Foundries that unload casting machines by hand, or with aging hoists, need a six-axis industrial robot arm that takes a hot casting out, swings round and sets it down, all day on three shifts. The buyer runs the cell and pays for its repairs, so a stopped arm costs more than a dear part. Wear parts must be reachable with ordinary tools, and a damaged wrist must be exchangeable on site. The arm comes complete with a gripper, ready to anchor to a concrete floor.

It works in radiant heat, abrasive dust and release-agent spray, and is hosed down. Cabinet, 400 V three-phase supply and air at 6 bar are on site. Other tools in the foundry use the ISO 9409-1-160 tool face, which the arm must offer.

This is a mid-priced machine. The maker is an iron-casting machine builder that buys its motors and reducers. It makes 2,000 a year, assembles by hand with hoists, and can pay for patterns and simple permanent moulds but not for pressure die-casting tools.

| Need | Target |
|---|---|
| Load on the tool face, gripper included | 175 kg |
| Reach, turning axis to wrist centre | 2.55 m |
| Wrist centre heights served 2 m out | 1.0 to 2.5 m above floor |
| Turning | full circle; loaded half turn in 3 s |
| Casting held in any attitude | 90 kg, 160 to 200 mm across the grip |
| Loss of power or air | arm and casting stay put |
| Return to a taught point | within 0.3 mm |
| Dust and water | IP65 |
| Floor taken | 1.2 x 1.2 m |
| Mass, complete | 2,600 kg at most |
| Wrist exchange | two fitters, 2 hours |

---

**What the casting asks of the arm**

I start with the reach. A lower arm of 1,075 mm and an upper arm of 1,142.5 mm, raised 200 mm above the elbow axis, stretch 2,235 mm from the shoulder. With the shoulder 320 mm ahead of the turning axis and the lower arm at its 85° limit, the wrist centre comes to 320 + 1,071 + 1,160 = 2,551 mm.

Bolted straight to the floor, the shoulder would stand at 780 mm. A point 2 m out and 2.5 m up would then be √(1,680² + 1,720²) = 2,404 mm away, which the arm can't reach. A longer arm would cost torque in every axis, so I put the robot on a welded box 910 mm high. The same point is then 1,865 mm away. The box's floor plate is 1,050 mm square.

A casting in the gripper lies about 0.92 m from the wrist centre. Held level, 90 kg there makes 812 Nm and the 60 kg gripper another 370 Nm or so. The tilting end of the wrist adds about 30 Nm. Axis 5 therefore needs about 1,210 Nm to hold, and I choose a 1,300 Nm reducer.

With the full load's centre 0.74 m from the wrist centre, axis 3 holds 175 x 9.81 x (1.16 + 0.74) = 3.3 kNm of load, plus about 1.3 kNm for a wrist that I estimate at 130 kg. That makes 4.6 of its 4.9 kNm.

**Carrying the arm's own weight**

At full stretch that load puts 175 x 9.81 x 2.97 = 5.1 kNm on axis 2, and the arm's own 650 kg or so add nearly 7 kNm. The motor gives 26 Nm x 249 x 0.8 = 5,179 Nm. Something must carry the rest.

A counterweight 0.6 m behind the shoulder would need 9,100 / (9.81 x 0.6) = 1,550 kg, which breaks the mass limit. A gas cylinder is lighter, but the foundry would have to watch its pressure. I take two nested steel springs in a cylinder between the frame's cheeks. They pull 38 kN with the arm upright and 64 kN after 148 mm of stroke. On a lever of 143 mm that is 9.1 kNm.

The outer wire, 35 mm thick, then bears 8 x 42,300 x 277 / (π x 35³) = 700 MPa. That asks for hot-coiled, hardened, peened and preset spring steel of the 51CrV4 grade.

This pull acts 260 mm to the side of gearbox 2 and would load its bearing with some 17 kNm. So the lower arm gets a second bearing, on a 50 mm shaft in the right cheek. It takes about two thirds of the pull, and the shaft bends at about 80 MPa.

A parallel link could keep motor 3 low, but it adds bearings in the grit for the owner to grease. With the springs in place I can leave it out, and motor 3 sits at the elbow.

**Motors beside the axes, cables through them**

Cables outside a joint that turns a full circle get torn off. Motor 1 therefore stands 230 mm beside its axis and drives a centre wheel, 30 to 154 teeth, on a hollow 37:1 reducer. The harness rises through a tube with a 90 mm bore. Axis 1 gets 3,950 Nm rated and 9,480 Nm at peak.

Axis 4 turns ±300° and needs a hollow middle too. A reducer with its motor in line would fill it, so three ground spur stages (121:1) drive a wheel round the upper arm tube. They give 1,450 Nm. Two taper roller bearings, 331 mm apart, carry the tube.

For the wrist I could run shafts through the tube from motors at the elbow. That keeps weight back, but a wrist exchange would mean setting gears. Motors 5 and 6 weigh 14 kg and cost axis 3 only about 140 Nm, so I put them in the wrist. Motor 5 lies across it, 250 mm behind axis 5, and an idler bridges the gap. Motor 6 sits in the tilting body and gives 568 Nm through 129:1, enough for the full load 0.33 m off the tool's axis.

The wrist then comes off with twelve M12 screws and four plugs, once the gripper's hoses and cable are off and the harness is freed from its clamp through the tube's window. The plugs sit on a sealed bulkhead.

**Making the pieces**

The large links are ductile iron, sand cast in cores, with 3 mm of stock on machined faces. At 2,000 a year patterns pay, and cores give closed boxes that welding would make slowly. The lower arm's walls are 22 mm thick. At mid-length, even the 21.5 kNm of spring and peak drive together would stress them by only about 11 MPa, so they are there for stiffness.

Five covers are aluminium from gravity dies, with draft on their walls. Brackets and most plates are laser cut. Gears are hobbed from case-hardening steel, except the centre wheel, which is tempered alloy steel. Those of axis 4 have ground flanks, because no reducer behind them divides their play.

Motors, reducers, bearings, seals, sockets and the gripper's body are bought. Each gripper jaw closes by a 1,200 N spring and gets 2,500 N more from air. Carbide teeth hold about half of what presses them, so two jaws hold 1,200 N on springs alone, against the casting's 883 N.

**Keeping spray and grit out**

Lip seals close the joints. O-rings and gaskets close the gearboxes and the covers, except the dome behind the elbow, which is open where the harness enters. The balancer's rear cap has a gasket too, since the jack screws' four threads under its rim lead through the plate to the springs. The plate itself lies bare on the housing, so a bead of sealant is laid round that joint once the jack screws are out. Water on the deck would lie against the cable tube's seal, so a cast kerb stands 13 mm above the deck there, under a hood that laps it by 7 mm.

All cables plug in at the base's rear. Where the harness twists, in axes 1 and 4, the motor cores lie loose in a braid, since jacketed cables would resist the twist. One board in the frame reads the six resolvers. Another has buttons that release each brake by hand.

**Putting it together**

Gearbox 1 goes into the frame from below, then the base, and the whole is set on its stand. The lower arm comes in with the balancer pinned to it. Four jack screws in the balancer's rear plate push its piston forward until the trunnion mounts are bolted, so the foundry needs no press to change it. The upper arm is built on a bench and bolted to the lower arm's head. The wrist goes on last, before covers, oil and gripper.

**What holds and what doesn't**

- Load of 175 kg: not shown. Axis 5 holds it while its centre lies within (1,300 - 30) / (175 x 9.81) = 0.74 m of the wrist centre, but axes 2 and 3 come within a tenth of their limits on estimated masses, which must be taken from the model. With this gripper a 115 kg casting may tilt only to 65° from plumb.
- Reach: met, 2,551 mm. Heights: met, as the points at 1.0 and 2.5 m lie 1,816 and 1,865 mm from the shoulder, within 2,235. Tool face: met, eleven M12 threads and a 12 mm dowel on a 160 mm circle.
- Full circle: met, ±180°. Half turn: met by estimate. About 4,000 kg·m² at 9,480 Nm reaches 100°/s in 0.7 s, so it takes 2.5 s.
- Casting of 90 kg in any attitude: not met. The wrist needs an estimated 1,210 of 1,300 Nm for it, and nothing couples the two jaws, so with one above the other the lower jaw bears the weight as well and may give way. The two thrusts cancel and leave only friction to carry it, so the gripper must have its jaws geared together. That adds weight, so the wrist's 1,210 Nm must then be worked out again. Width across the grip: met, 146 to 226 mm.
- Loss of power or air: not met for the grip in any attitude, and to be tested for the brakes' holding torque. Every motor has a spring brake, the jaws have springs, and a holding valve shuts their air in. Should it leak, the springs hold 1,200 / 883 = 1.4 times the casting; a friction grip needs twice, so each must give 2 x 883 = 1,766 N. Whether the air's 2,500 N still opens the jaws against that must be checked.
- Return within 0.3 mm: to be tested. Axis 4's play is 1.9 arcmin, or 0.11 mm at the flange.
- IP65: not met at the dome, which needs a gasket and a gland; the gland's shape must be worked out, as the dome goes on over the finished harness. The loose cores of axis 1 miss it too, as they lie open to spray and dust from the base's gland to the frame's clamp. They need a cover that lets them twist, and its shape must be worked out. Elsewhere to be tested.
- Radiant heat: not shown. How hot cables, seals and motors get is still to be calculated.
- Floor: met, 1.05 m square. The base's rear overhangs it by about 0.2 m, above 0.9 m.
- Mass: met by estimate, 1,700 + 560 + 60 = 2,320 kg.
- Wrist exchange: to be tested. Price: not costed.
- Wear parts within reach: not met at the cable tube's seal, which comes out only after gearbox 1, nor at axis 4's front seal, which sits behind the upper arm tube's collar. Both need split seals and room to change them. Anchoring: eight holes are drawn, but the pull on their anchors needs a sum.

Some weak spots stay open. Axis 2 has almost no spare holding torque: I estimate 5,167 of 5,179 Nm at its worst place, so motor 2 must be stronger; its reducer bears 7,000. Whether the springs last for strokes to about 45° from upright must be worked out, like the reducers' life on three shifts. In a duty that swings to 85° every cycle the springs are wearing parts, which the buyer has yet to agree to. If they break, motor 2's brake must hold 5.1 + 7 = 12.1 kNm, or 12,100 / 249 = 49 Nm at its shaft, which may take a longer motor. A rubber damper takes about 1 kJ. At full speed axis 3 brings (175 x 1.9² + 130 x 1.02²) x 1.57² / 2 = 0.95 kJ even without motor 3's geared rotor, so its dampers must be sized again. The loaded axis 2 is stopped only at about half speed. At full speed that axis brings four times as much, so it needs dampers for 4 kJ; their stroke has to lie past 85°, as the reach has only 1 mm to spare, and whether the balancer has the travel for it must be checked. The stop pin of axis 1 bends in a full-speed crash and is then replaced; that it can take 4,000 x 1.75² / 2 = 6.1 kJ has yet to be proved. The first castings of base, balancer housing, wrist fork, wrist gear cover and button cap must be cut open to look for voids.

**A casting could still fall**

The model that follows still lacks the geared jaws and their stronger springs, the dome's gasket and gland, a cover for axis 1's loose cores, split seals at axes 1 and 4, a stronger motor 2 with a brake for 49 Nm and dampers for 4 kJ on axis 2 and larger ones on axis 3. All of them hold up its release.

design.py (build123d, millimetres) builds the pieces and their assembly, and ends with product, the parts list, where each made piece names the folder of its shop programs. Its other words: bodies: what moves as one, the first standing still; joins: how the copies of a body hold; joints: a tree, each at 0 in the pose drawn; stops: copies that meet at the end of a range; loops: pins that close a linkage; couples: gears, screws, belts and cables; followers: pushed along until they touch; springs: their two ends; order: each copy with the way it comes from, and how far; show: about six seconds of the product at work; stands: false if it is held, hung or bolted down; mounted: what a wall, door or bench holds; pushed: stays until it is moved on; yearly: how many are made in a year; spec: the ratings, loads, sizes and flows of such a product; drives: what moves each axis; tools: tool points with their payload; unit: two parts of one bought reducer or screw; harnesses: wires and cables with their ends, holds and runs, cut to length; tolerances: datums, sizes and fits that matter, by piece. Part 1 of 5:

FILE: design.py
import math
from functools import cache
from typing import NamedTuple

from build123d import *


def polar(radius, angle, centre=(0, 0)):
    return centre[0] + radius * math.cos(math.radians(angle)), centre[1] + radius * math.sin(math.radians(angle))


def circle_of(count, radius, start=0.0):
    return [polar(radius, start + k * 360 / count) for k in range(count)]


def clusters(groups, start, radius, count, step):
    """Evenly spaced groups of points on one circle; step is the angle inside a group."""
    return [polar(radius, start + g * 360 / groups + (k - (count - 1) / 2) * step) for g in range(groups) for k in range(count)]


def grid(us, vs):
    return [(u, v) for u in us for v in vs]


def rect(u0, u1, v0, v1, r=0):
    """Outlines are lists of corners (u, v, radius); u, v are y, z across X, x, z across Y and x, y across Z."""
    return [(u0, v0, r), (u1, v0, r), (u1, v1, r), (u0, v1, r)]


def square(side, r=0, centre=(0, 0)):
    return rect(centre[0] - side / 2, centre[0] + side / 2, centre[1] - side / 2, centre[1] + side / 2, r)


HERE = Location()
Z_TO_X = Plane.YZ.location
Z_TO_Y = Rot(-90, 0, 0)
FLIP = Rot(180, 0, 0)
PITCH = {3: 0.5, 4: 0.7, 5: 0.8, 6: 1, 8: 1.25, 10: 1.5, 12: 1.75, 14: 1.5, 16: 2, 20: 1.5, 24: 3}  # M14 and M20 are the fine threads of oil plugs and sockets
CLEARANCE = {3: 3.4, 4: 4.5, 5: 5.5, 6: 6.6, 8: 9, 10: 11, 12: 13.5, 16: 17.5, 24: 26}
HEAD_D = {3: 5.5, 4: 7, 5: 8.5, 6: 10, 8: 13, 10: 16, 12: 18, 16: 24, 24: 36}  # ISO 4762
HEX_KEY = {3: 2.5, 4: 3, 5: 4, 6: 5, 8: 6, 10: 8, 12: 10, 16: 14, 24: 19}


class Drilling(NamedTuple):
    """A hole that runs down the z axis of its place; thread is the tapped length."""
    place: Location
    d: float
    depth: float
    thread: float = 0
    reamed: bool = False


class Seat(NamedTuple):
    """A milled round face or bore that looks toward up, from its floor to top; a spigot is left standing in its middle."""
    up: str
    centre: tuple
    d: float
    floor: float
    top: float
    fit: bool = False
    spigot: float = 0


class Land(NamedTuple):
    """A raised face inside an outline, milled flat at floor."""
    up: str
    corners: list
    floor: float
    top: float


class Bolting(NamedTuple):
    """Socket screws M size x length. Their heads bear on the xy plane of the place, and they clamp grip."""
    size: int
    length: float
    grip: float
    place: Location
    points: list

    def places(self, frame=HERE):
        return [frame * self.place * Pos(u, v) for u, v in self.points]

    def clear(self, frame=HERE, below=0, depth=None):
        return [Drilling(p * Pos(Z=-below), CLEARANCE[self.size], (depth or self.grip - below) + 1) for p in self.places(frame)]

    def tapped(self, frame=HERE, through=0, short=False):
        """Short holes stay blind in a wall that has oil behind it."""
        tap, drill = (spare * PITCH[self.size] for spare in ((1.5, 1.5) if short else (2.5, 3)))
        thread = math.ceil((through or self.length - self.grip) + tap)
        return [Drilling(p * Pos(Z=-self.grip), self.size, math.ceil(thread + drill), thread) for p in self.places(frame)]


def facing(up, at):
    """The place on a plane across X, Y or Z whose z axis looks toward up."""
    plane = {"X": Plane.YZ.offset(at), "Y": Plane.XZ.offset(-at), "Z": Plane.XY.offset(at)}[up[1]]
    return plane.location if up in ("+X", "-Y", "+Z") else plane.location * FLIP


def spot(up, at, u, v):
    return facing(up, at) * Pos(u, v if up in ("+X", "-Y", "+Z") else -v)


def spot_face(place, d, stock):
    """The round seat at a place that looks along X, Y or Z."""
    at, up = ([round(c, 6) for c in vector] for vector in (place.position, Plane(place).z_dir))
    k = list(map(abs, up)).index(1)
    return Seat("+-"[up[k] < 0] + "XYZ"[k], (*at[:k], *at[k + 1:]), d, at[k], at[k] + stock * up[k])


def bolting(size, length, grip, up, at, points):
    """Screws whose heads look toward up and bear on the plane at that coordinate."""
    return Bolting(size, length, grip, facing(up, at), [(u, v if up in ("+X", "-Y", "+Z") else -v) for u, v in points])


# Skeleton
SHOULDER_X, SHOULDER_Z = 320, 780
LOWER_ARM = 1075
ELBOW_RISE = 200
UPPER_ARM = 1142.5
FLANGE_REACH = 200
POSE = (0, -65, 70, 7, 61, 0)  # from the upright arm with its upper arm level
RANGES = ((-180, 180), (-65, 85), (-180, 70), (-300, 300), (-120, 120), (-300, 300))
SPEEDS = (100, 90, 90, 150, 120, 190)
PAYLOAD = 175
STOCK = 3  # on cast faces that are machined
SHUT_OFF = 3  # lean of an edge along which a mould's halves shut on each other
SLIP = 0.06  # play of a pilot in its H7 bore
TIGHT = 0.02  # interference of a keyed hub, which goes on warm, or of a bearing in its seat
SHRUNK = 0.06  # the same, on diameters over 100
GASKET_T, GASKET_GAP = 1, 0.8
LEAD_IN = 1
EDGE_BREAK = 0.5  # chamfer on cut edges that a hand meets
DOWEL_PLAY, DOWEL_POSITION = 0.03, 0.04  # the piece that comes off a dowel is reamed so much over; both pieces' holes lie in a zone of this diameter
END_FLOAT = 0.5  # of a shaft between two bearings that aren't preloaded
PLUG_FACE, SMALL_PLUG_FACE = 32, 24  # milled under the oil plugs, whose bonded seals are 28 and 22 across
GLAND_D, GLAND_L = 50, 20

# Pedestal
FLOOR_PLATE, FLOOR_T = 1050, 25
BOX, WALL_H, WALL_T = 790, 840, 10
TOP_PLATE, TOP_T = 824, 30
MANHOLE = 420
PAD_L, PAD_W, PAD_T = 176, 84, 15
PEDESTAL_H = FLOOR_T + WALL_H + TOP_T + PAD_T
ANCHORS = grid((-475, 475), (-475, 475)) + circle_of(4, 475)
LEVELLING = bolting(16, 40, 15, "+Z", FLOOR_T + 15, grid((-460, 460), (-380, 380)))

# Base, from its underside on axis 1
BOLT_R, BOLT_STEP = 400, 15
BOLT_SEAT, WASHER_T = 82, 4
FOOT_R, FOOT_HALF = polar(BOLT_R, BOLT_STEP / 2)
BASE_BOLTS = bolting(24, 130, BOLT_SEAT + WASHER_T + PAD_T, "+Z", BOLT_SEAT + WASHER_T, clusters(4, 45, BOLT_R, 2, BOLT_STEP))
SLEEVE_D, SLEEVE_H = 45, 24
SLEEVES = BASE_BOLTS.points[::4]
BASE_RIM, BASE_TOP, BASE_CEILING = 85, 222, 187
BASE_PLAN = [(-405, -372, 200), (405, -372, 245), (405, 372, 245), (-405, 372, 200)]
BASE_NECK = [(0, 60), (352, 60), (352, 83), (224, 119, 10), (219, 147, 8), (193, 158, 25), (182, 206, 4), (175, 210), (174, BASE_TOP + STOCK), (0, BASE_TOP + STOCK)]
TAIL_H, TAIL_HALF = 205, 378
TAIL_SIDE = [(-655, 5, 0), (-412, 5, 0), (-412, TAIL_H, 25), (-722, TAIL_H, 6)]
TAIL_EAR = [(-510, 5, 0), (-316, 5, 0), (-323, 209, 42), (-402, 209, 30), (-420, 192, 20), (-510, 192, 6)]
LIFTING_HOLE = (-368, 165)
STOP_PIN_Y, STOP_PIVOT, STOP_PIN_W, STOP_PIN_T, STOP_SLOT, STOP_LEAN = 332, 55, 64, 25, 27, 18  # the pin rocks over before the frame's lug, and stops it 1.5 degrees past each end of axis 1
STOP_PIN_L = 310  # from its axle; it reaches high up the lug, so that it stays before it while a crash bends it
MARK_ANGLE, MARK_R, MARK_TOP = 150, 310, 258  # the post that carries the zero mark of axis 1
MARK_SCREW = Bolting(8, 12, 1.6, Rot(Z=MARK_ANGLE) * facing("+X", MARK_R + 1.6), [(0, MARK_TOP - 18)])
SOCKET_WALL, TAIL_WALL = -640, -434
TAIL_FLOOR = 21  # of the connection bay
SOCKET_SEAT, COVER_SEAT = SOCKET_WALL + GASKET_GAP, TAIL_H - 4
SOCKET_LAND, COVER_LAND = rect(-344, 344, 10, 176, 20), rect(-626, -438, -276, 276, 14)
SOCKET_OPENING = [(-316, 38, 20), (232, 38, 5), (232, TAIL_FLOOR, 5), (316, TAIL_FLOOR, 20), (316, 155, 20), (-316, 155, 20)]
COVER_OPENING = rect(-596, -468, -245, 245, 25)
BASE_GLAND = spot("-X", TAIL_WALL, 0, 64)
SHEET_T, SOCKET_T = 3, 4
BASE_COVER_SCREWS = bolting(6, 16, SHEET_T + GASKET_GAP, "+Z", COVER_SEAT + GASKET_GAP + SHEET_T, grid((-612, -452), range(-262, 263, 131)))
SOCKET_PLATE_SCREWS = bolting(6, 16, SOCKET_T + GASKET_GAP, "-X", SOCKET_WALL - SOCKET_T, grid((-333, 333), (30, 140)) + grid((-218, -75, 75, 218), (24, 166)))
# Each earth screw presses a ring terminal onto a serrated washer, on a face that is masked from the paint
EARTH_SEAT, EARTH_WASHER_T, EARTH_STACK = 156, 0.7, 1.7
EARTH_SCREWS = bolting(6, 10, EARTH_STACK, "+Z", EARTH_SEAT + EARTH_STACK, grid((-496,), (-150, -105)))
PLATE_EARTH_SCREW = bolting(6, 10, EARTH_STACK, "+X", SOCKET_WALL + EARTH_STACK, [(-110, 128)])

# Axis 1, in the base's frame
GEARBOX1_D, GEARBOX1_FLANGE, GEARBOX1_SEAT, GEARBOX1_TOP = 404, 490, 325, 362
CARRIER1_PILOT = 140
CARRIER1_SCREWS = bolting(16, 60, BASE_TOP - BASE_CEILING, "-Z", BASE_CEILING, clusters(3, 60, 118, 6, 16))
CASE1_SCREWS = bolting(16, 60, 35, "-Z", GEARBOX1_SEAT - 35, circle_of(24, 225, 7.5))
MODULE1, PINION1_Z, WHEEL1_Z = 2.5, 30, 154
WHEEL1_LOW, WHEEL1_W = 382, 22
WHEEL1_SCREWS = bolting(8, 25, 12, "+Z", WHEEL1_LOW + 12, circle_of(8, 74))
MOTOR1_Y = MODULE1 * (PINION1_Z + WHEEL1_Z) / 2
CABLE_TUBE_D, CABLE_TUBE_TOP = 100, 464
TUBE_SEAL_LOW, TUBE_SEAL_TOP = 416, 428
KERB_R, KERB_TOP = 60, 453  # all round the cable tube; under the tube's hood it keeps the deck's water off the seal
DRAIN1 = spot("+Y", GEARBOX1_D / 2 - 2, 0, 250)  # just over the reducer's lip seal

# Frame, in the base's frame
SKIRT_R, SKIRT_LOW, SKIRT_POCKETS = 286, 275, 24
DECK_LOW, DECK = 386, 440
MOTOR1_SEAT = DECK + 2
DECK_PLAN = [(-183, -440, 15), (160, -440, 30), (300, -300, 90), (300, 120, 30), (112, 336, 50), (-112, 336, 50), (-286, 130, 90), (-286, -240, 40), (-183, -335, 40)]
STOP1_LUG = [(-38, -376, 5), (38, -376, 5), (52, -260, 5), (-52, -260, 5)]
RIGHT_IN, RIGHT_OUT = -392, -445
RIGHT_CHEEK = [(-235, 545, 6), (-183, 505, 40), (-183, 380, 6), (152, 380, 6), (205, 470, 40), (205, 680, 40), (240, 775, 20), (165, 812, 30), (-100, 742, 300), (-235, 742, 6)]
RIGHT_FACE = [(-205, 545, 6), (-172, 510, 40), (-172, 385, 6), (138, 385, 6), (136, 470, 40), (116, 650, 40), (215, 765, 10), (160, 806, 30), (-100, 738, 300), (-205, 738, 6)]
RIGHT_NOSE = [(110, 430, 0), (175, 430, 0), (394, 600, 40), (404, 885, 82), (110, 790, 0)]
NOSE_IN, NOSE_OUT = -372, -404
LEFT_IN, LEFT_OUT = -6, 120
LEFT_CHEEK = [(-232, 400, 0), (300, 400, 0), (524, 663, 120), (505, 800, 0), (320, 960, 0), (142, 885, 0), (75, 752, 60), (-232, 752, 12)]
TROUGH = [(DECK_LOW + 2, [(90, -436, 5), (158, -436, 30), (297, -298, 90), (297, 100, 20), (90, 100, 5)]), (600, [(90, -402, 5), (375, -402, 30), (467, -240, 90), (467, 100, 20), (90, 100, 5)])]
TROUGH_ROOM = [(z, [(60, NOSE_IN, 5), (side, NOSE_IN, 15), (front, corner, 65), (front, LEFT_IN + 4, 10), (60, LEFT_IN + 4, 5)]) for z, side, front, corner in ((DECK - 5, 220, 306, -275), (605, 362, 442, -232))]
SHOULDER_R = 242
CHEEK_REAR = -235
COLUMN_OUT, COLUMN_FRONT = 162, -112
FORK_BOSSES, FORK_BOSS_Z, FORK_BOSS_OUT = (-130, 0, 130), 402, -458
CHEEK_SCREWS = bolting(8, 12, 1.6, "-Y", RIGHT_OUT - 7.6, grid((-125, 113), (603,)))  # with their washers, they shut two threads for fittings
STOP2_SPREAD, STOP2_R, STOP2_Y = 18, 235, -41  # the arm's lugs meet the frame's dampers this many degrees to each side of plumb
STOP2_FACES = [Rot(Y=180 + side * STOP2_SPREAD) * Pos(0, STOP2_Y, STOP2_R) * Rot(Y=90 * side) * Rot(Z=90 * side) for side in (1, -1)]
LIFTING_LUG = (238, 1045)
BOARD_WINDOW = (-173, 600)
BOARD_COVER_SCREWS = bolting(6, 16, SHEET_T + GASKET_GAP, "+Y", COLUMN_OUT + GASKET_GAP + SHEET_T, grid((BOARD_WINDOW[0] - 49, BOARD_WINDOW[0] + 49), (490, 600, 710)))
BUTTON_WINDOW = (118, 652)
BUTTON_COVER_SCREWS = bolting(5, 20, 7 + 2 * GASKET_GAP, "-X", CHEEK_REAR - 7 - 2 * GASKET_GAP, grid((BUTTON_WINDOW[0],), (BUTTON_WINDOW[1] - 76, BUTTON_WINDOW[1] + 76)))
BOARD_OPENING, BUTTONS_OPENING = rect(-39, 39, -100, 100, 10), rect(-23, 23, -60, 60, 6)
BULKHEAD = (-95, -75)  # the wall between the boards' room and the cable way
CABLE_GLAND = Pos(BULKHEAD[0] - 14, 61, 660) * Rot(Z=-23) * Rot(Y=-90)  # it is tightened through the buttons' opening

# Axis 2, along y from the robot's middle plane
AXIS2 = Pos(SHOULDER_X, 0, SHOULDER_Z) * Z_TO_Y
GEARBOX2_D, GEARBOX2_FLANGE, GEARBOX2_SEAT = 330, 400, 102
RING2_FACE, MOTOR2_SEAT = 126, 156
CARRIER2_D, CARRIER2_FACE = 290, -15
CASE2_SCREWS = bolting(12, 65, 44, "+Z", GEARBOX2_SEAT + 44, circle_of(24, 186, 7.5))
HOLD2_SCREWS = bolting(8, 30, 14, "+Z", GEARBOX2_SEAT + 14, circle_of(4, 187, 45))  # they keep the reducer in the frame while the motor flange is off
CARRIER2_SCREWS = bolting(16, 130, 105, "+Z", CARRIER2_FACE + 105, clusters(3, 107.5, 118, 5, 16))
# The balancer pulls between the reducer and a second bearing, on a shaft in the right cheek; that takes up to two thirds of the pull
ARM_SHAFT_D, ARM_SHAFT_SEAT, ARM_SHAFT_END = 50, FORK_BOSS_OUT + STOCK, -461
HUB_R, HUB_BORE, HUB_OUT, HUB_FLOOR = 62, 90, -362, -334

# Lower arm, from axis 2, z along the arm. Rows: z, rear x, front x, inner y, outer y, and the bevel's x and y
ARM_ROWS = [(50, -72, 190, -42, -358, 70, -232), (170, -57, 205, -42, -360, 102, -262), (290, -66, 203, -45, -364, 114, -282), (410, -96, 187, -66, -374, 102, -305), (530, -127, 175, -110, -391, 91, -325),
            (650, -154, 167, -161, -414, 89, -345), (770, -177, 164, -190, -426, 91, -362), (890, -195, 170, -200, -428, 107, -378), (1010, -202, 186, -203, -428, 146, -395), (1130, -200, 204, -203, -428, 170, -400)]
ARM_WALL = 22
FOOT_PLATE_R, FOOT_IN, FOOT_OUT = 205, -10, -50
HEAD_R, HEAD_IN, HEAD_OUT, HEAD_FLOOR, HEAD_POCKET_R = 172, -262, -322, -298, 144
ARM_BOSSES = [(x, z, y) for x in (-80, 72) for z, y in ((524, -399), (826, -435))]
ARM_FIXINGS = [(45, 867, -427), (-45, 885, -427), (-45, 867, -427), (45, 722, -422), (-165, 946, -428)]  # spare M6 threads for cable clips
BEVEL_FIXINGS = [Pos(*p) * Rot(Z=45) * Rot(X=90) for p in ((141, -326, 168), (149, -334, 285))]
ARM_HAND_HOLE = (30, 500)
DAMPER_L, DAMPER_W, DAMPER_T, DAMPER_PLATE_T, DAMPER_GAP = 64, 46, 44, 4, 2
GUIDE_R, GUIDE_T, GUIDE_WASHER_T = 160, 3, 1.6

# Balancer, from its trunnions, z toward the eye
TRUNNION = (-295, -210, 645)
EYE_R = 144
REST_ANGLE = math.degrees(math.atan2(TRUNNION[2] - SHOULDER_Z, TRUNNION[0] - SHOULDER_X))
EYE = polar(EYE_R, REST_ANGLE)  # on the lower arm; upright, it lies in line with axis 2 and the trunnions
EYE_NOW = polar(EYE_R, REST_ANGLE - POSE[1], (SHOULDER_X, SHOULDER_Z))
REST_LENGTH = math.dist(TRUNNION[::2], (SHOULDER_X, SHOULDER_Z)) - EYE_R
DRAWN_OUT = math.dist(TRUNNION[::2], EYE_NOW) - REST_LENGTH
BALANCER_TILT = math.degrees(math.atan2(EYE_NOW[1] - TRUNNION[2], EYE_NOW[0] - TRUNNION[0]))
EAR_OUT, EYE_SLOT, PIN_D, PIN_L = -290, (-257, -171.5), 45, 152
PIN_STEP, EYE_STACK = 50, 82  # the pin's shoulder clamps spacers and bearing against a spot face in the inner ear
PIN_SCREWS = bolting(6, 20, 8, "-Y", EAR_OUT - 8, [polar(31, a, EYE) for a in (0, 120, 240)])

# Axis 3, along y from the robot's middle plane
GEARBOX3_D, GEARBOX3_FLANGE, GEARBOX3_SEAT, GEARBOX3_NOSE = 284, 335, -205, 250
CARRIER3_D, CARRIER3_FACE = 260, -267
MOTOR3_SEAT = -98
CASE3_SCREWS = bolting(12, 45, 23, "-Z", GEARBOX3_SEAT - 23, circle_of(24, 156, 7.5))
CARRIER3_TURN = -141
CARRIER3_SCREWS = bolting(12, 50, CARRIER3_FACE - HEAD_FLOOR, "-Z", HEAD_FLOOR, clusters(3, CARRIER3_TURN, 112, 6, 10.5) + clusters(3, CARRIER3_TURN, 92, 5, 12.8))
STOP3_R, STOP3_HALF, STOP3_Y = 212, 33, -197
STOP3_ROOT = -182  # beyond the dampers their block is only this high, so that the gear case swings over it

# Elbow housing, from axis 3, x along the upper arm
AXIS4 = Pos(Z=ELBOW_RISE) * Z_TO_X
ELBOW_DISC_R, BARREL_R, COLLAR_R, ELBOW_FRONT = 172, 128, 148, 215
CASE_RIM, CASE_FLOOR, CASE_FRONT, COVER_FACE, DOME_END = -250, -182, -156, -320, -405
GEAR_CASE = [(-150, 22, 25), (11, 8, 150), (336, 76, 30), (336, 262, 40), (125, 375, 100), (-88, 380, 120), (-184, 262, 140)]
GEAR_COVER_SCREWS = bolting(8, 25, 10, "-X", CASE_RIM - 10, [(-128, 33), (11, 21), (116, 42), (221, 64), (320, 90), (324, 170), (318, 256), (125, 360), (-62, 362), (-144, 291), (-153, 131)])
DOME_R, DOME_MOUTH = 127, -54  # the cable mouth's angle from +y
DOME_SCREWS = bolting(6, 16, 6, "-Z", COVER_FACE - 6, [polar(113, DOME_MOUTH + a) for a in (-32, 32, 180)])

# Axis 4 gearing, as y and z from axis 4
MODULE4, MAIN_Z, SHAFT_Z = 2.5, 122, 17
MODULE, MIDDLE_Z = 2, 84
FIRST_MODULE, FIRST_Z, PINION4_Z = 1.5, 75, 22
SECOND_SHAFT = polar(MODULE4 * (MAIN_Z + SHAFT_Z) / 2, SECOND_ANGLE := -13)
FIRST_SHAFT = polar(MODULE * (MIDDLE_Z + SHAFT_Z) / 2, FIRST_ANGLE := 34, SECOND_SHAFT)
MOTOR4 = polar(FIRST_MODULE * (FIRST_Z + PINION4_Z) / 2, MOTOR4_ANGLE := -95, FIRST_SHAFT)
MOTOR4_SEAT = -130
FRONT_BEARING, REAR_BEARING, COVER_BEARING = 150, -140, -281  # the shoulders that they stand on
SPACER_T = 6  # behind the rear cone; it is ground to the measured pair, for 0.05 of preload

# Upper arm tube, along axis 4 from axis 3
TUBE_END, TUBE_FLANGE_T, WRIST_R, TUBE_FLAT = 640, 20, 117, 90
WRIST_PILOT, WRIST_PLAY, WRIST_DOWEL = 170, 0.16, (103, 0)
WRIST_SCREWS = bolting(12, 40, TUBE_FLANGE_T, "-Z", TUBE_END - TUBE_FLANGE_T, clusters(4, 45, 103, 3, 15))
TUBE_WINDOW, TUBE_PAD = 388, 508
CLAMP_PAD_T = 6
WINDOW, WINDOW_WALL = rect(-21, 21, -63, 63, 12), 8

# Wrist, from the wrist centre, x along axis 4. Rows: x, right y, left y, half height, corner radius
WRIST_FACE = TUBE_END - UPPER_ARM
BULKHEAD_SEAT, BULKHEAD_T, BULKHEAD_R, BULKHEAD_MOUTH = -452, 5, 78, 58  # the plate that shuts the wrist off from the tube, and carries its sockets
BULKHEAD_FACE = BULKHEAD_SEAT - GASKET_GAP - BULKHEAD_T
BULKHEAD_SCREWS = bolting(5, 16, BULKHEAD_T + GASKET_GAP, "-X", BULKHEAD_FACE, circle_of(6, 68, 30))
WRIST_SOCKETS = {axis: [spot("-X", BULKHEAD_FACE, y, z) for z in (-18, 22)] for axis, y in ((5, -20), (6, 20))}  # power and resolver
WRIST_SOCKET_REACH = (24, 16)
WRIST_ROWS = [(-425, -117, 117, 117, 115), (-395, -119, 118, 117, 110), (-365, -128, 122, 118, 88), (-335, -138, 126, 120, 62), (-305, -141, 127, 122, 48), (-275, -141, 127, 122, 45)]
CHEEK_GAP, RIGHT_RIM, LEFT_RIM, WRIST_HALF = 102, -147, 132, 176
RIGHT_COVER = [(-338, -8, 90), (-290, -122, 80), (-75, -122, 60), (-48, -132, 60), (132, -132, 131), (132, 132, 131), (-48, 132, 60), (-75, 122, 60), (-290, 122, 90)]
LEFT_COVER = [(-372, -62, 25), (-290, -118, 60), (118, -118, 117), (118, 118, 117), (-290, 118, 60), (-372, 62, 25)]
RIGHT_COVER_SCREWS = bolting(6, 25, 14, "-Y", RIGHT_RIM - 14, [(-304, 54), (-304, -62), *grid((-195, -84), (-112, 112)), *(polar(121, a) for a in (-78, -26, 26, 78))])
LEFT_COVER_SCREWS = bolting(6, 20, 8, "+Y", LEFT_RIM + 8, [*grid((-361,), (-42, 42)), *grid((-200, -30), (-108, 108)), *(polar(108, a) for a in (-35, 35))])

# Axis 5 gearing, along y
PINION_Z, IDLER_Z, INPUT5_Z = 19, 90, 51
IDLER_X = -MODULE * (INPUT5_Z + IDLER_Z) / 2
MOTOR5_X = IDLER_X - MODULE * (IDLER_Z + PINION_Z) / 2
MOTOR5_SEAT = -100
GEARBOX5_D, GEARBOX5_FLANGE, GEARBOX5_SEAT = 184, 220, -122
CARRIER5_D, CARRIER5_FACE = 128, -68
CASE5_SCREWS = bolting(8, 20, 10, "-Z", GEARBOX5_SEAT - 10, circle_of(16, 101, 11.25))
CARRIER5_SCREWS = bolting(10, 80, 64, "-Z", CARRIER5_FACE - 64, clusters(3, 0, 50, 4, 22))
TRUNNION5_D, TRUNNION5_GLAND, TRUNNION5_SEAT = 80, 107, 114
TRUNNION5_SCREWS = bolting(6, 16, 6, "+Z", TRUNNION5_SEAT + 6, circle_of(4, 49, 45))

# Tilt body and axis 6, along the tool's axis from the wrist centre
TILT_R, TILT_FACE = 97, 130
TILT_BORE, TILT_SEAL_W = 110, 10  # a lip seal lies before the bearing, and runs on the trunnion
TILT_SEAL = TILT_R - TILT_SEAL_W
TILT_BEARING = TILT_SEAL - 20
GEARBOX6_D, MOTOR6_SEAT, CARRIER6_FACE = 144, 95, 168
CASE6_SCREWS = bolting(8, 35, 21, "+Z", TILT_FACE + 21, circle_of(8, 85, 22.5))
PLUGS6 = [spot("+Y", 92, 0, 143), spot("-Y", -92, 0, 143)]
TIE_POST_T, TIE_POST_R, TIE_POST_W, TIE_POST_SEAT, TIE_POST_Z, TIE_POST_TOE, TIE_X, TIE_Y = 2, 2, 18, 43, 14, 29, 13, 157  # it stands on motor 6 and reaches out through the trunnion
TIE_POST_SCREWS = bolting(3, 8, TIE_POST_T, "+Y", TIE_POST_SEAT + TIE_POST_T, grid((TIE_X - 4.5, TIE_X + 4.5), (24,)))
FLANGE_D, FLANGE_PILOT, FLANGE_CIRCLE = 200, 100, circle_of(12, 80)  # ISO 9409-1-160-11-M12
FLANGE_SCREWS = bolting(10, 30, 12, "+Z", CARRIER6_FACE + 12, circle_of(9, 37))


class Motor(NamedTuple):
    """A servo with resolver and brake: flange on z = 0, body toward +z, shaft toward -z."""
    side: float
    length: float
    pilot: float
    hole_pitch: float
    screw: int
    shaft: float
    reach: float
    keyed: float
    torque: float
    amps: float
    kg: float

    @property
    def screws(self):
        return bolting(self.screw, min(self.screw * 2.5 + 5, 30), self.screw + 4, "+Z", self.screw + 4, grid(*[(-self.hole_pitch / 2, self.hole_pitch / 2)] * 2))


MAIN_MOTOR = Motor(176, 226, 110, 142, 12, 32, 62, 32, 26, 16, 25)
MOTOR_4 = Motor(150, 222, 80, 118, 10, 16, 80, 22, 15, 10, 17)
MOTOR_5 = Motor(115, 168, 80, 92, 8, 16, 64, 22, 9, 6.5, 9)
MOTOR_6 = Motor(90, 160, 60, 72, 6, 16, 32, 22, 5.5, 4.5, 5)


class Clamp(NamedTuple):
    """A cable clamp on a link. Its ring lies stand above the seat, along the seat's x axis; an M8 screw comes through grip, or it has a stud of its own."""
    link: str
    seat: Location
    bore: float
    stand: float
    grip: float = 0

    @property
    def screw(self):
        return Bolting(8, 5 * round((self.grip + 12) / 5), self.grip, self.seat * Pos(Z=-self.grip) * FLIP, [(0, 0)])


CLAMPS = {
    "Base": Clamp("base", spot("-Z", 114, -360, 0), 21, 50, 22),
    "Frame": Clamp("frame", spot("-Y", 98, 105, 515), 21, 88, 22),
    "Shoulder": Clamp("frame", spot("+Y", NOSE_IN, 285, 562) * Rot(Z=-80), 32, 48),
    "Foot": Clamp("lower arm", spot("-Y", -112, 90, 452) * Rot(Z=90), 32, 100, 67),
    "Head": Clamp("lower arm", spot("+X", -168, -335, 945) * Rot(Z=115), 42, 88, 39),
    "Head media": Clamp("lower arm", spot("+Y", -400, 45, 885) * Rot(Z=-85), 31, 42, 35),
    "Elbow": Clamp("elbow", spot("+Z", ELBOW_RISE + COLLAR_R + 4, 180, 0) * Rot(Z=75), 42, 90),
    "Elbow media": Clamp("elbow", Pos(180, 0, ELBOW_RISE) * Rot(X=42) * Pos(Z=COLLAR_R + 4) * Rot(Z=90), 31, 50),
    "Dome": Clamp("elbow", spot("-Z", 36, -215, 170) * Rot(Z=180), 18, 26),
    "Tube": Clamp("tube", spot("+X", -68, 0, TUBE_PAD) * Rot(Z=90), 13, 68, 28),
    "Cheek": Clamp("wrist", spot("+Y", TRUNNION5_SEAT + STOCK, -110, -78), 9, 20),
    "Hose": Clamp("elbow", Pos(180, 0, ELBOW_RISE) * Rot(X=-50) * Pos(Z=COLLAR_R + 4), 31, 60),
    "Wrist": Clamp("wrist", spot("+Z", WRIST_R + 4, -484, 0), 31, 66),
    "Tool": Clamp("tool", spot("+Y", 45, 0, 470), 31, 75),
}


def clamp_holes(link):
    return [h for c in CLAMPS.values() if c.link == link for h in (c.screw.clear() if c.grip else [tapping(c.seat, 8, 14)])]


KEYS = {16: (5, 5), 24: (8, 7), 32: (10, 8), 35: (10, 8), 105: (20, 12)}  # DIN 6885 width and height, by shaft; the hollow 105 takes a smaller key than the standard gives it


# ---------------------------------------------------------------- features


def outline(corners):
    """The face inside a polygon with rounded corners."""
    points, spans = [Vector(c[0], c[1]) for c in corners], []
    for k, corner in enumerate(corners):
        here, radius = points[k], corner[2] if len(corner) > 2 else 0
        back, on = (points[k - 1] - here).normalized(), (points[(k + 1) % len(points)] - here).normalized()
        half = math.radians(back.get_angle(on)) / 2
        reach = radius / math.tan(half)
        crown = here + (back + on).normalized() * (radius / math.sin(half) - radius) if radius else None
        spans.append((here + back * reach, crown, here + on * reach))
    edges = []
    for (start, crown, end), (following, _, _) in zip(spans, spans[1:] + spans[:1]):
        if crown is not None:
            edges.append(Edge.make_three_point_arc(start, crown, end))
        if (following - end).length > 1e-6:
            edges.append(Edge.make_line(end, following))
    return Face(Wire(edges))


def inset(corners, by, least=3):
    """The outline moved inward; its corners stay round."""
    turn = math.copysign(1, sum(a[0] * b[1] - b[0] * a[1] for a, b in zip(corners, corners[1:] + corners[:1])))
    moved = []
    for before, (u, v, radius), after in zip(corners[-1:] + corners[:-1], corners, corners[1:] + corners[:1]):
        a, b = Vector(u - before[0], v - before[1]).normalized(), Vector(after[0] - u, after[1] - v).normalized()
        shift = Vector(-a.Y - b.Y, a.X + b.X) * (turn * by / (1 + a.dot(b)))
        moved.append((u + shift.X, v + shift.Y, radius and max(radius - by * math.copysign(1, turn * a.cross(b).Z), least)))
    return moved


def across(axis, at):
    return Plane(facing("-Y" if axis == "Y" else "+" + axis, at))


def slab(axis, levels, rounds=(0, 0), ruled=True, at=HERE, mode=Mode.ADD):
    """A loft through outlines at levels (coordinate, corners) along an axis, with the edges of its two ends rounded."""
    with BuildPart() as body:
        sections = [across(axis, level) * outline(corners) for level, corners in levels]
        if all(corners == levels[0][1] for _, corners in levels):
            extrude(sections[0], levels[-1][0] - levels[0][0], dir=getattr(Axis, axis).direction)
        else:
            loft(sections, ruled=ruled)
        for (level, _), radius in zip((levels[0], levels[-1]), rounds):
            if radius:
                fillet(body.edges().filter_by_position(getattr(Axis, axis), level - 0.001, level + 0.001), radius)
    add(at * body.part, mode=mode)


def prism(axis, start, end, corners, rounds=(0, 0), draft=0, at=HERE, mode=Mode.ADD):
    """An extrusion that narrows toward its end by the draft angle."""
    far = inset(corners, abs(end - start) * math.tan(math.radians(draft))) if draft else corners
    slab(axis, [(start, corners), (end, far)], rounds, at=at, mode=mode)


def turned(profile, at=HERE, mode=Mode.ADD):
    """A profile of (radius, z[, corner radius]) revolved about the z axis of a place."""
    revolve(at * Plane.XZ.location * outline(profile), Axis.Z.located(at), mode=mode)


def boss(place, d, height, depth=10, edge=3, draft=5, mode=Mode.ADD):
    """A round cast boss that stands height above its place and is rooted depth below it."""
    turned([(0, -depth), (d / 2 + (height + depth) * math.tan(math.radians(draft)), -depth), (d / 2, height, edge), (0, height)], place, mode)


def rod(axis, centre, d, start, end, mode=Mode.ADD):
    extrude(across(axis, start) * Pos(*centre) * Face(Wire.make_circle(d / 2)), end - start, dir=getattr(Axis, axis).direction, mode=mode)


def ring(bore, d, z0, z1, edge=0.0):
    """The profile of a ring with its edges broken."""
    r0, r1 = bore / 2, d / 2
    if not edge:
        return [(r0, z0), (r1, z0), (r1, z1), (r0, z1)]
    return [(r0 + edge, z0), (r1 - edge, z0), (r1, z0 + edge), (r1, z1 - edge), (r1 - edge, z1), (r0 + edge, z1), (r0, z1 - edge), (r0, z0 + edge)]


def cut_body(cut):
    if isinstance(cut, Land):
        return Solid.extrude(across(cut.up[1], cut.floor) * outline(cut.corners), getattr(Axis, cut.up[1]).direction * (cut.top - cut.floor))
    r, h = cut.d / 2, abs(cut.top - cut.floor)
    mouth = [(r, h - LEAD_IN), (r + LEAD_IN, h)] if cut.fit else [(r, h)]
    return Solid.revolve(Plane.XZ * outline([(cut.spigot / 2, 0), (r, 0), *mouth, (cut.spigot / 2, h)]), 360, Axis.Z).moved(spot(cut.up, cut.floor, *cut.centre))


def milled(cuts):
    """Takes the stock off seats and lands; a bore that fits gets a lead-in."""
    add([cut_body(cut) for cut in cuts], mode=Mode.SUBTRACT)


def tap_drill(size):
    return {8: 6.8, 12: 10.2}.get(size, size - PITCH[size])


@cache
def drill_body(d, depth, thread):
    r = tap_drill(d) / 2 if thread else d / 2
    steps = [(d / 2, -thread), (r, -thread)] if thread else []
    return Solid.revolve(Plane.XZ * outline([(0, 1), (d / 2, 1), *steps, (r, -depth), (0, -depth - (0.6 * r if d <= 25 else 0))]), 360, Axis.Z)


def drilled(holes):
    add([drill_body(h.d, h.depth, h.thread).moved(h.place) for h in holes], mode=Mode.SUBTRACT)


def tapping(place, size, thread):
    return Drilling(place, size, thread + 3 * math.ceil(PITCH[size]), thread)


def zero_mark(place):
    """A drilled dot; the two at a joint stand in line at its zero, where the turn count is set."""
    return Drilling(place, 3, 1)


def notches(screws, rim, radius, height):
    """Pockets over the screws round a cover, open toward its rim."""
    for place in screws.places():
        outward = rim.outer_wire().closest_points(place.position)[0] - place.position
        prism("Z", 0, height, rect(-radius, 40, -radius, radius, radius - 0.5), draft=-2, at=Plane(place.position, outward, Plane(place).z_dir).location, mode=Mode.SUBTRACT)


def raised(centre):
    """From y and z about axis 4 to the elbow's own y and z."""
    return centre[0], centre[1] + ELBOW_RISE


# ---------------------------------------------------------------- base

FEET = [Rot(Z=45 + 90 * k) * Pos(FOOT_R, 0) for k in range(4)]
FOOT_PLAN = rect(-PAD_W / 2, PAD_W / 2, -PAD_L / 2, PAD_L / 2, 30)
BASE_CUTS = [Seat("+Z", (0, 0), 372, BASE_TOP, BASE_TOP + STOCK), Seat("+Z", (0, 0), CARRIER1_PILOT, BASE_TOP - 12, BASE_TOP, True),
             *(Seat("+Z", p, 54, BOLT_SEAT, BASE_RIM) for p in BASE_BOLTS.points),
             *(Seat("-Z", polar(FOOT_R, 45 + 90 * k), 190, 0, -STOCK) for k in range(4)), *(Seat("-Z", p, SLEEVE_D, 10, 0, True) for p in SLEEVES),
             Seat("-Z", (0, 0), 272, BASE_CEILING, BASE_CEILING - STOCK), *(Seat("+Z", p, 32, EARTH_SEAT, EARTH_SEAT + STOCK) for p in EARTH_SCREWS.points),
             Land("+Z", inset(COVER_LAND, -3), COVER_SEAT, COVER_SEAT + STOCK), Land("-X", inset(SOCKET_LAND, -3), SOCKET_SEAT, SOCKET_SEAT - STOCK)]
BASE_TOOLING = [Drilling(spot("+Z", BASE_RIM, x, y), 8.5, 36) for x, y in ((362, -60), (362, 60), (-350, -135), (-350, 135))]  # to clamp it for milling
STOP_AXLE = Drilling(spot("+Y", 371, 0, STOP_PIVOT), 20, 80, reamed=True)
STOP_PIN_AT = Pos(0, STOP_PIN_Y, STOP_PIVOT) * Rot(Y=STOP_LEAN)
BASE_HOLES = [STOP_AXLE, *MARK_SCREW.tapped(), *BASE_BOLTS.clear(below=WASHER_T, depth=BOLT_SEAT), *CARRIER1_SCREWS.clear(), *BASE_COVER_SCREWS.tapped(through=22), *SOCKET_PLATE_SCREWS.tapped(through=20), *EARTH_SCREWS.tapped(),
              *(tapping(spot(up, y, -607, 72), 10, 14) for up, y in (("-Y", -TAIL_HALF), ("+Y", TAIL_HALF))), tapping(spot("-Y", -377, -23, 62), 10, 16), *clamp_holes("base"),
              tapping(spot("-Y", -372, 0, 17), 6, 10), tapping(spot("-Y", -TAIL_HALF, -522, 134), 6, 10), Drilling(BASE_GLAND, GLAND_D, 26)]


@cache
def base_outside():
    with BuildPart() as body:
        prism("Z", 5, BASE_RIM, BASE_PLAN, (0, 7), draft=1.5)
        turned(BASE_NECK)
        prism("Y", -TAIL_HALF, TAIL_HALF, TAIL_SIDE, (0, 0))
        fillet(body.edges().filter_by(lambda e: abs(abs(e.center().Y) - TAIL_HALF) < 0.01 and e.center().Z > 20), 5)
        prism("Z", COVER_SEAT - 2, TAIL_H + 1, rect(-636, -400, -286, 286, 12), mode=Mode.SUBTRACT)  # the cover lies flush; its recess drains forward
        prism("Z", COVER_SEAT - 3, COVER_SEAT + STOCK, COVER_LAND)
        for side in (-1, 1):
            prism("Y", side * (TAIL_HALF - 32), side * (TAIL_HALF + 6), TAIL_EAR, (0, 4))
        rod("Y", LIFTING_HOLE, 36, -400, -300, Mode.SUBTRACT)
        rod("Y", LIFTING_HOLE, 36, 300, 400, Mode.SUBTRACT)
        prism("X", -420, -190, [(-100, 60, 0), (100, 60, 0), (82, 136, 30), (-82, 136, 30)])  # cable tunnel
        for foot in FEET:
            prism("Z", 8, -STOCK, inset(FOOT_PLAN, 1), draft=5, at=foot)
        boss(spot("-Y", -370, -23, 62), 22, 7, edge=2)
        boss(spot("+Z", 116, -35, -256), 20, 0, depth=14, edge=2)  # datum pad
        prism("Y", STOP_PIN_Y - 37, STOP_PIN_Y + 36, [(-108, 70, 0), (108, 70, 0), (94, 165, 12), (-94, 165, 12)], (4, 4))  # socket of the stop pin
        slab("Z", [(80, rect(MARK_R - 58, MARK_R, -34, 34, 5)), (MARK_TOP, rect(MARK_R - 26, MARK_R, -14, 14, 5))], (0, 4), at=Rot(Z=MARK_ANGLE))
    return body.part


@cache
def base_room():
    with BuildPart() as room:
        prism("Z", -40, BASE_RIM - 28, inset(BASE_PLAN, 22), (0, 10), draft=2)
        for foot in FEET:
            prism("Z", -40, BASE_RIM, rect(-25, 70, -PAD_L / 2, PAD_L / 2, 24), at=foot, mode=Mode.SUBTRACT)
        for foot in FEET:
            prism("Z", 22, BASE_RIM - 26, rect(-60, 26, -26, 26, 15), at=foot)
        for p in BASE_BOLTS.points:
            rod("Z", p, 22, -40, BASE_RIM + 20)
        turned([(0, -40), (330, -40), (336, 5), (335, 48, 20), (232, 86, 40), (160, 150, 30), (156, BASE_CEILING - STOCK, 8), (55, BASE_CEILING - STOCK), (53, 260), (0, 260)])
        prism("X", TAIL_WALL + 22, -150, [(-66, -30, 0), (66, -30, 0), (60, 114, 20), (-60, 114, 20)])
        with BuildPart():  # the connection bay, with a shelf for the earth screws
            prism("X", SOCKET_WALL + 20, TAIL_WALL, rect(-352, 352, TAIL_FLOOR, TAIL_H - 22, 16), (8, 8))
            prism("Z", EARTH_SEAT - 20, EARTH_SEAT - 3, rect(-512, -420, -168, -87, 12), (3, 3), mode=Mode.SUBTRACT)
            for p in EARTH_SCREWS.points:
                boss(Pos(*p, EARTH_SEAT), 22, STOCK, edge=0, mode=Mode.SUBTRACT)
            prism("X", -760, SOCKET_SEAT + 2, rect(-356, 356, -30, TAIL_H - 18, 22))
            prism("X", SOCKET_SEAT - STOCK, SOCKET_SEAT + 2, SOCKET_LAND, mode=Mode.SUBTRACT)
            prism("X", -700, -600, SOCKET_OPENING)
            prism("Z", 170, 235, COVER_OPENING)
        prism("Y", STOP_PIN_Y - 37, 360, rect(-62, 62, 14, 80, 10), mode=Mode.SUBTRACT)
        flank = [(*tuple((STOP_PIN_AT * Pos(STOP_PIN_W / 2, 0, z)).position)[::2], 0) for z in (70, 150)]
        side = [(STOP_PIN_W / 2 + 6, 0, 0), (STOP_PIN_W / 2 + 6, STOP_PIVOT, 0), *flank]
        prism("Y", STOP_PIN_Y - STOP_SLOT / 2, STOP_PIN_Y + STOP_SLOT / 2, side + [(-x, z, r) for x, z, r in side[::-1]])
    return room.part


def make_base():
    with BuildPart() as base:
        add(base_outside())
        add(base_room(), mode=Mode.SUBTRACT)
        milled(BASE_CUTS)
        drilled(BASE_TOOLING + BASE_HOLES)
    return base.part


# ---------------------------------------------------------------- frame

SHOULDER = (SHOULDER_X, SHOULDER_Z)
PIN_WINDOW = polar(EYE_R, REST_ANGLE, SHOULDER)  # the eye pin is drawn out through it, with the arm upright
MOUNT_Y = (TRUNNION[1] - 212, TRUNNION[1] + 212)
MOUNT_SCREWS = bolting(16, 65, 38, "-X", CHEEK_REAR - 38, grid(MOUNT_Y, (TRUNNION[2] - 78, TRUNNION[2] + 78)))
MOTOR1_AT = Pos(0, MOTOR1_Y, MOTOR1_SEAT)
FRAME_PLUGS = [spot("+Z", DECK + 4, 120, -130), spot("+Y", 334, 0, 404)]
FRAME_PLUG_FACES = [spot_face(FRAME_PLUGS[0], PLUG_FACE + 6, STOCK), spot_face(FRAME_PLUGS[1], PLUG_FACE, STOCK)]
FRAME_DAMPERS = [Pos(SHOULDER_X, 0, SHOULDER_Z) * face * Pos(Z=-DAMPER_GAP - DAMPER_T) for face in STOP2_FACES]
DAMPER_SCREW = bolting(8, 16, DAMPER_PLATE_T, "+Z", DAMPER_PLATE_T, [(0, 0)])
MOUNT_PADS = [rect(y - 27, y + 27, TRUNNION[2] - 96, TRUNNION[2] + 96, 5) for y in MOUNT_Y]
REAR_PADS = [*MOUNT_PADS, rect(BUTTON_WINDOW[0] - 32, BUTTON_WINDOW[0] + 32, BUTTON_WINDOW[1] - 89, BUTTON_WINDOW[1] + 89, 14)]
FRAME_CUTS = [Seat("-Z", (0, 0), GEARBOX1_FLANGE + 4, GEARBOX1_SEAT, GEARBOX1_SEAT - STOCK), Seat("-Z", (0, 0), GEARBOX1_D, GEARBOX1_SEAT + 16, GEARBOX1_SEAT, True),
              Seat("-Z", (0, 0), 150, TUBE_SEAL_LOW, TUBE_SEAL_LOW - STOCK), Seat("-Z", (0, 0), 125, TUBE_SEAL_TOP, TUBE_SEAL_LOW, True), *FRAME_PLUG_FACES,
              Land("+Z", square(178, 0, (0, MOTOR1_Y)), MOTOR1_SEAT, MOTOR1_SEAT + STOCK), Seat("+Z", (0, MOTOR1_Y), MAIN_MOTOR.pilot, MOTOR1_SEAT - 10, MOTOR1_SEAT, True),
              Seat("+Y", SHOULDER, GEARBOX2_FLANGE + 4, GEARBOX2_SEAT, RING2_FACE), Seat("+Y", SHOULDER, GEARBOX2_D, GEARBOX2_SEAT - 20, GEARBOX2_SEAT, True),
              Seat("-Y", SHOULDER, 112, ARM_SHAFT_SEAT, ARM_SHAFT_SEAT - STOCK), Seat("-Y", SHOULDER, ARM_SHAFT_D, NOSE_IN + 3, ARM_SHAFT_SEAT, True),
              Land("+Y", rect(-240, -105, 468, 732), COLUMN_OUT, COLUMN_OUT + STOCK), *(Land("-X", inset(pad, -3), CHEEK_REAR, CHEEK_REAR - STOCK) for pad in REAR_PADS)]
FRAME_TOOLING = [*(Drilling(spot("+Z", DECK, x, y), 8.5, 58) for x, y in ((-124, 288), (124, 288), (-255, -215), (-200, -280), (-150, -340), (-75, -350), (-212, 208), (212, 208))),
                 *(Drilling(spot("+Y", 62, x, z), 8.5, 40) for x, z in ((385, 1024), (184, 1000)))]  # to clamp it for milling

FRAME_HOLES = [*CASE1_SCREWS.tapped(), *CASE2_SCREWS.tapped(AXIS2), *MAIN_MOTOR.screws.tapped(MOTOR1_AT, short=True), *MOUNT_SCREWS.tapped(), *BOARD_COVER_SCREWS.tapped(), *BUTTON_COVER_SCREWS.tapped(),
               *(tapping(spot("-Y", FORK_BOSS_OUT, x, FORK_BOSS_Z), 24, 36) for x in FORK_BOSSES[::2]), *(tapping(spot("-Y", RIGHT_OUT, x, 573), 12, 20) for x in (-27, -1)),
               *CHEEK_SCREWS.tapped(), *(tapping(spot("-Y", FORK_BOSS_OUT, x, FORK_BOSS_Z), 6, 12) for x in (-14, 14)),
               *(h for place in FRAME_DAMPERS for h in DAMPER_SCREW.tapped(place)), Drilling(FRAME_PLUGS[0], 20, 36, 16), Drilling(FRAME_PLUGS[1], 20, 64, 16), *clamp_holes("frame"),
               *HOLD2_SCREWS.tapped(AXIS2), zero_mark(Rot(Z=MARK_ANGLE) * spot("+X", SKIRT_R - 14, 0, 286)), zero_mark(spot("-Y", LEFT_IN, *polar(FOOT_PLATE_R + 7, 80, SHOULDER)))]


def kerb(mode=Mode.ADD):
    boss(Pos(Z=KERB_TOP), 2 * KERB_R, 0, depth=20, edge=2, draft=2, mode=mode)


@cache
def frame_outside():
    with BuildPart() as body:
        # the trough between the cheeks
        slab("Z", TROUGH)
        slab("Z", TROUGH_ROOM, mode=Mode.SUBTRACT)
        prism("X", 60, 520, [(NOSE_IN, 590, 0), (-300, 540, 80), (-140, 505, 200), (LEFT_IN + 4, 505, 0), (LEFT_IN + 4, 620, 0), (NOSE_IN, 620, 0)], mode=Mode.SUBTRACT)
        prism("Z", DECK_LOW, DECK, DECK_PLAN, (0, 8))
        kerb()
        prism("Z", DECK - 1, MOTOR1_SEAT + STOCK, square(MAIN_MOTOR.side, 16, (0, MOTOR1_Y)), draft=5)
        rod("Z", (0, MOTOR1_Y), 136, 364, DECK_LOW + 1)  # round the pinion
        boss(FRAME_PLUGS[0], PLUG_FACE, STOCK, edge=0)
        with BuildPart():  # skirt
            turned([(0, SKIRT_LOW), (SKIRT_R - 3, SKIRT_LOW, 4), (SKIRT_R, DECK_LOW + 3), (0, DECK_LOW + 3)])
            with BuildPart(mode=Mode.PRIVATE) as pocket:
                prism("Z", SKIRT_LOW - 1, 362, rect(-20, 20, -300, -SKIRT_R + 14, 6))
                boss(spot("-Y", 14 - SKIRT_R, 0, 316), 18, 2, depth=1, edge=0, draft=30, mode=Mode.SUBTRACT)
            with PolarLocations(0, SKIRT_POCKETS - 3, 30, 300, endpoint=True):
                add(pocket.part, mode=Mode.SUBTRACT)
            prism("Z", DECK_LOW + 3, 282, STOP1_LUG, draft=1.5)
        with BuildPart():  # right cheek
            slab("Y", [(RIGHT_IN, RIGHT_CHEEK), (NOSE_OUT - 1, RIGHT_CHEEK), (RIGHT_OUT, RIGHT_FACE)], (4, 0))
            prism("Y", NOSE_IN, NOSE_OUT, RIGHT_NOSE, (5, 8))
            boss(spot("+Y", NOSE_IN, *SHOULDER), 90, 2, edge=1)
            boss(spot("-Y", NOSE_OUT, *SHOULDER), 104, NOSE_OUT - ARM_SHAFT_SEAT + STOCK, edge=10, draft=8)
            boss(spot("-Y", NOSE_OUT, *PIN_WINDOW), 112, 45, edge=10, draft=8)
            prism("Y", NOSE_OUT + 2, RIGHT_OUT + 1, [(92, 622, 12), (228, 706, 12), (180, 764, 12), (92, 720, 12)], (0, 4), draft=8)  # its blend into the cheek
            prism("Y", NOSE_OUT, NOSE_OUT - 30, rect(-110, -30, -18, 18, 8), (0, 3), draft=10, at=Pos(SHOULDER_X, 0, SHOULDER_Z) * Rot(Y=180 - REST_ANGLE))  # the rib between the two
            rod("Y", PIN_WINDOW, 80, -460, NOSE_IN + 1, Mode.SUBTRACT)
            for x in FORK_BOSSES:
                prism("Y", -430, FORK_BOSS_OUT, rect(x - 27, x + 27, 375, 458, 25), (0, 6), draft=5)
                prism("Y", RIGHT_OUT + 1, RIGHT_OUT - 6, rect(x - 34, x + 34, 386, 465, 32), draft=55)  # its blend into the cheek
            for x, z, y, d in (*((*p, RIGHT_OUT, 32) for p in CHEEK_SCREWS.points), (285, 562, NOSE_OUT, 30), (-73, 720, RIGHT_OUT, 12), (-1, 724, RIGHT_OUT, 12)):
                boss(spot("-Y", y, x, z), d, 6 if d > 20 else 3, depth=14, edge=2 if d > 20 else 0, draft=12)
        with BuildPart():  # left cheek
            prism("Y", LEFT_IN + 2, LEFT_OUT, LEFT_CHEEK, (0, 10))
            turned([(0, LEFT_IN), (SHOULDER_R, LEFT_IN, 5), (SHOULDER_R, 66, 30), (215, RING2_FACE - 3, 6), (0, RING2_FACE - 3)], AXIS2)
            prism("X", CHEEK_REAR, COLUMN_FRONT, rect(60, COLUMN_OUT - 2, 420, 756, 12), (5, 5))
            prism("Y", 150, COLUMN_OUT + STOCK, rect(-231, -115, 478, 722, 10))
            prism("Y", 24, 62, [(150, 930, 0), (330, 990, 0), (272, 1094, 30), (190, 1094, 30)], (3, 3))
            rod("Y", LIFTING_LUG, 38, 20, 66, Mode.SUBTRACT)
            prism("Y", 24, 62, [(335, 990, 0), (430, 970, 0), (408, 1038, 12), (358, 1046, 12)], (3, 3))  # lug for a hole to clamp it for milling
            rear, front = ([(place * Pos(Y=y)).position for y in (-DAMPER_W / 2 - 2, foot)] for place, foot in zip(FRAME_DAMPERS, (120, 56)))
            prism("Y", LEFT_IN + 10, STOP2_Y - DAMPER_L / 2 - 3, [(p.X, p.Z, 2) for p in (*rear, Vector(SHOULDER_X - 5, 0, DECK - 8), *front[::-1])])  # the dampers' block, rooted in cheek and trough
        for pad in MOUNT_PADS:
            prism("X", CHEEK_REAR - STOCK, -185, pad, (0, 4))
        prism("X", CHEEK_REAR - STOCK, CHEEK_REAR + 5, REAR_PADS[-1])
    return body.part


@cache
def frame_room():
    with BuildPart() as room:
        turned([(0, 235), (252, 235), (255, SKIRT_LOW), (254, GEARBOX1_SEAT - STOCK, 4), (GEARBOX1_D / 2 - STOCK, GEARBOX1_SEAT - STOCK), (GEARBOX1_D / 2 - STOCK, GEARBOX1_SEAT + 14), (206, GEARBOX1_SEAT + 14),
                (206, 371, 4), (262, 371, 10), (262, TUBE_SEAL_LOW - STOCK, 10), (0, TUBE_SEAL_LOW - STOCK)])
        rod("Z", (0, MOTOR1_Y - 3), 94, 376, 470)
        with BuildPart():  # pockets under the deck, in the stop lug and inside the right cheek
            prism("Z", 360, 412, [(-162, -420, 14), (150, -420, 14), (262, -296, 14), (-162, -296, 14)], (0, 5))
            prism("Z", 360, 412, inset(STOP1_LUG, -1), mode=Mode.SUBTRACT)
        prism("Z", 260, 412, rect(-21, 21, -356, -278, 14), (0, 5))
        prism("Y", -360, -412, [(-160, 446, 20), (148, 446, 20), (128, 682, 20), (85, 720, 20), (-160, 720, 20)], (0, 6))
        rod("Y", SHOULDER, ARM_SHAFT_D - 2 * STOCK, -470, -360)
        prism("Y", 18, 98, [(BULKHEAD[1], DECK + 2, 15), (305, DECK + 2, 25), (425, 585, 12), (290, 562, 150), (130, 640, 150), (92, 745, 14), (40, 730, 30), (BULKHEAD[1], 730, 15)], (8, 8))
        prism("Y", -60, 60, [(-70, DECK + 1, 20), (225, DECK + 1, 20), (240, 530, 30), (120, 585, 60), (-70, 585, 30)])  # cable window
        prism("Y", 18, 98, rect(-200, BULKHEAD[0], DECK + 2, 730, 15), (8, 8))  # the boards' room
        boss(CABLE_GLAND, GLAND_D + 14, 0, depth=30, edge=2, mode=Mode.SUBTRACT)
        boss(CABLE_GLAND, GLAND_D, 1, depth=50, edge=0, draft=0)
        rod("Z", (0, 0), 2 * KERB_R + 24, DECK + 3, CABLE_TUBE_TOP + 30)
        kerb(Mode.SUBTRACT)
        rod("Z", (0, 0), CABLE_TUBE_D + 6, 400, KERB_TOP + 1)
        prism("Y", 45, 140, rect(-215, -132, 462, 735, 12), (8, 8))
        prism("Y", 100, 200, BOARD_OPENING, at=Pos(BOARD_WINDOW[0], 0, BOARD_WINDOW[1]))
        prism("X", -260, -200, BUTTONS_OPENING, at=Pos(0, *BUTTON_WINDOW))
        prism("Y", 80, 150, rect(132, 214, 462, 522, 25))  # way out to motors 1 and 2
        turned([(0, -30), (170, -30), (170, 10), (193, 10, 8), (193, 62, 8), (170, 62), (170, GEARBOX2_SEAT - 18), (GEARBOX2_D / 2 - STOCK, GEARBOX2_SEAT - 18), (GEARBOX2_D / 2 - STOCK, GEARBOX2_SEAT + STOCK), (199, GEARBOX2_SEAT + STOCK), (199, 150), (0, 150)], AXIS2)
    return room.part


def make_frame():
    with BuildPart() as frame:
        add(frame_outside())
        add(frame_room(), mode=Mode.SUBTRACT)
        milled(FRAME_CUTS)
        drilled(FRAME_TOOLING + FRAME_HOLES)
    return frame.part


# ---------------------------------------------------------------- lower arm

HEAD = (0, LOWER_ARM)
AXIS3 = Pos(Z=LOWER_ARM) * Z_TO_Y
ARM_DAMPERS = [Pos(side * STOP3_HALF, STOP3_Y, LOWER_ARM - STOP3_R) * Rot(Y=90 * side) for side in (1, -1)]
ARM_PAD = CLAMPS["Head"].screw.place * Pos(Z=-CLAMP_PAD_T) * Rot(Z=25)
GUIDE_SCREWS = bolting(8, 16, GUIDE_T + GUIDE_WASHER_T, "-Y", FOOT_OUT - GUIDE_T - GUIDE_WASHER_T, [polar(182, a) for a in (-5, -55, -105)])
ARM_CUTS = [Seat("+Y", (0, 0), CARRIER2_D + 30, FOOT_IN, FOOT_IN + STOCK), Seat("+Y", (0, 0), CARRIER2_D, CARRIER2_FACE, FOOT_IN, True),
            Seat("+Y", HEAD, CARRIER3_D + 36, HEAD_IN, HEAD_IN + STOCK), Seat("+Y", HEAD, CARRIER3_D, CARRIER3_FACE, HEAD_IN, True),
            Seat("-Y", HEAD, 250, HEAD_FLOOR, HEAD_FLOOR - STOCK), Seat("-Y", EYE, 92, EAR_OUT, EAR_OUT - STOCK),
            Seat("-Y", (0, 0), 2 * HUB_R + 6, HUB_OUT, HUB_OUT - STOCK), Seat("-Y", (0, 0), HUB_BORE - 2 * TIGHT, HUB_FLOOR, HUB_OUT, True)]
ARM_TOOLING = [*(Drilling(spot("+Y", FOOT_IN - 1, *polar(184, a)), 8.5, 42) for a in (-20, -40, -70, -90)), Drilling(spot("+Y", HEAD_IN, *polar(157, 90, HEAD)), 8.5, 62)]  # to clamp it for milling
PIN_BORE = Drilling(spot("-Y", EAR_OUT, *EYE), PIN_D, PIN_L + 3)
PIN_SPOT = Drilling(PIN_BORE.place, PIN_STEP, TRUNNION[1] + EYE_STACK / 2 - EAR_OUT)
ARM_PLUG = spot("-Y", HEAD_FLOOR, *polar(94, 86, HEAD))
ARM_HOLES = [*CARRIER2_SCREWS.tapped(Z_TO_Y), *CARRIER3_SCREWS.clear(AXIS3), *PIN_SCREWS.tapped(), *GUIDE_SCREWS.tapped(), *(h for place in ARM_DAMPERS for h in DAMPER_SCREW.tapped(place)),
             *(tapping(spot("-Y", y, x, z), 12, 16) for x, z, y in ARM_BOSSES), Drilling(ARM_PLUG, 20, 34, 16), *clamp_holes("lower arm"),
             *(tapping(spot("-Y", y - 2, x, z), 6, 10) for x, z, y in ARM_FIXINGS), *(tapping(place, 6, 12) for place in BEVEL_FIXINGS), tapping(spot("+Y", -45, -62, 452), 8, 14),
             zero_mark(Rot(Y=10) * Pos(0, FOOT_IN - 10, FOOT_PLATE_R)), zero_mark(Pos(0, HEAD_IN - 10, LOWER_ARM + HEAD_R))]


def arm_section(row, wall=0):
    _, rear, front, inner, outer, bevel_x, bevel_y = row
    return inset([(rear + 14, inner, 16), (rear + 2, outer, 20), (bevel_x, outer, 22), (front, bevel_y, 22), (front, inner, 16)], wall, least=10)
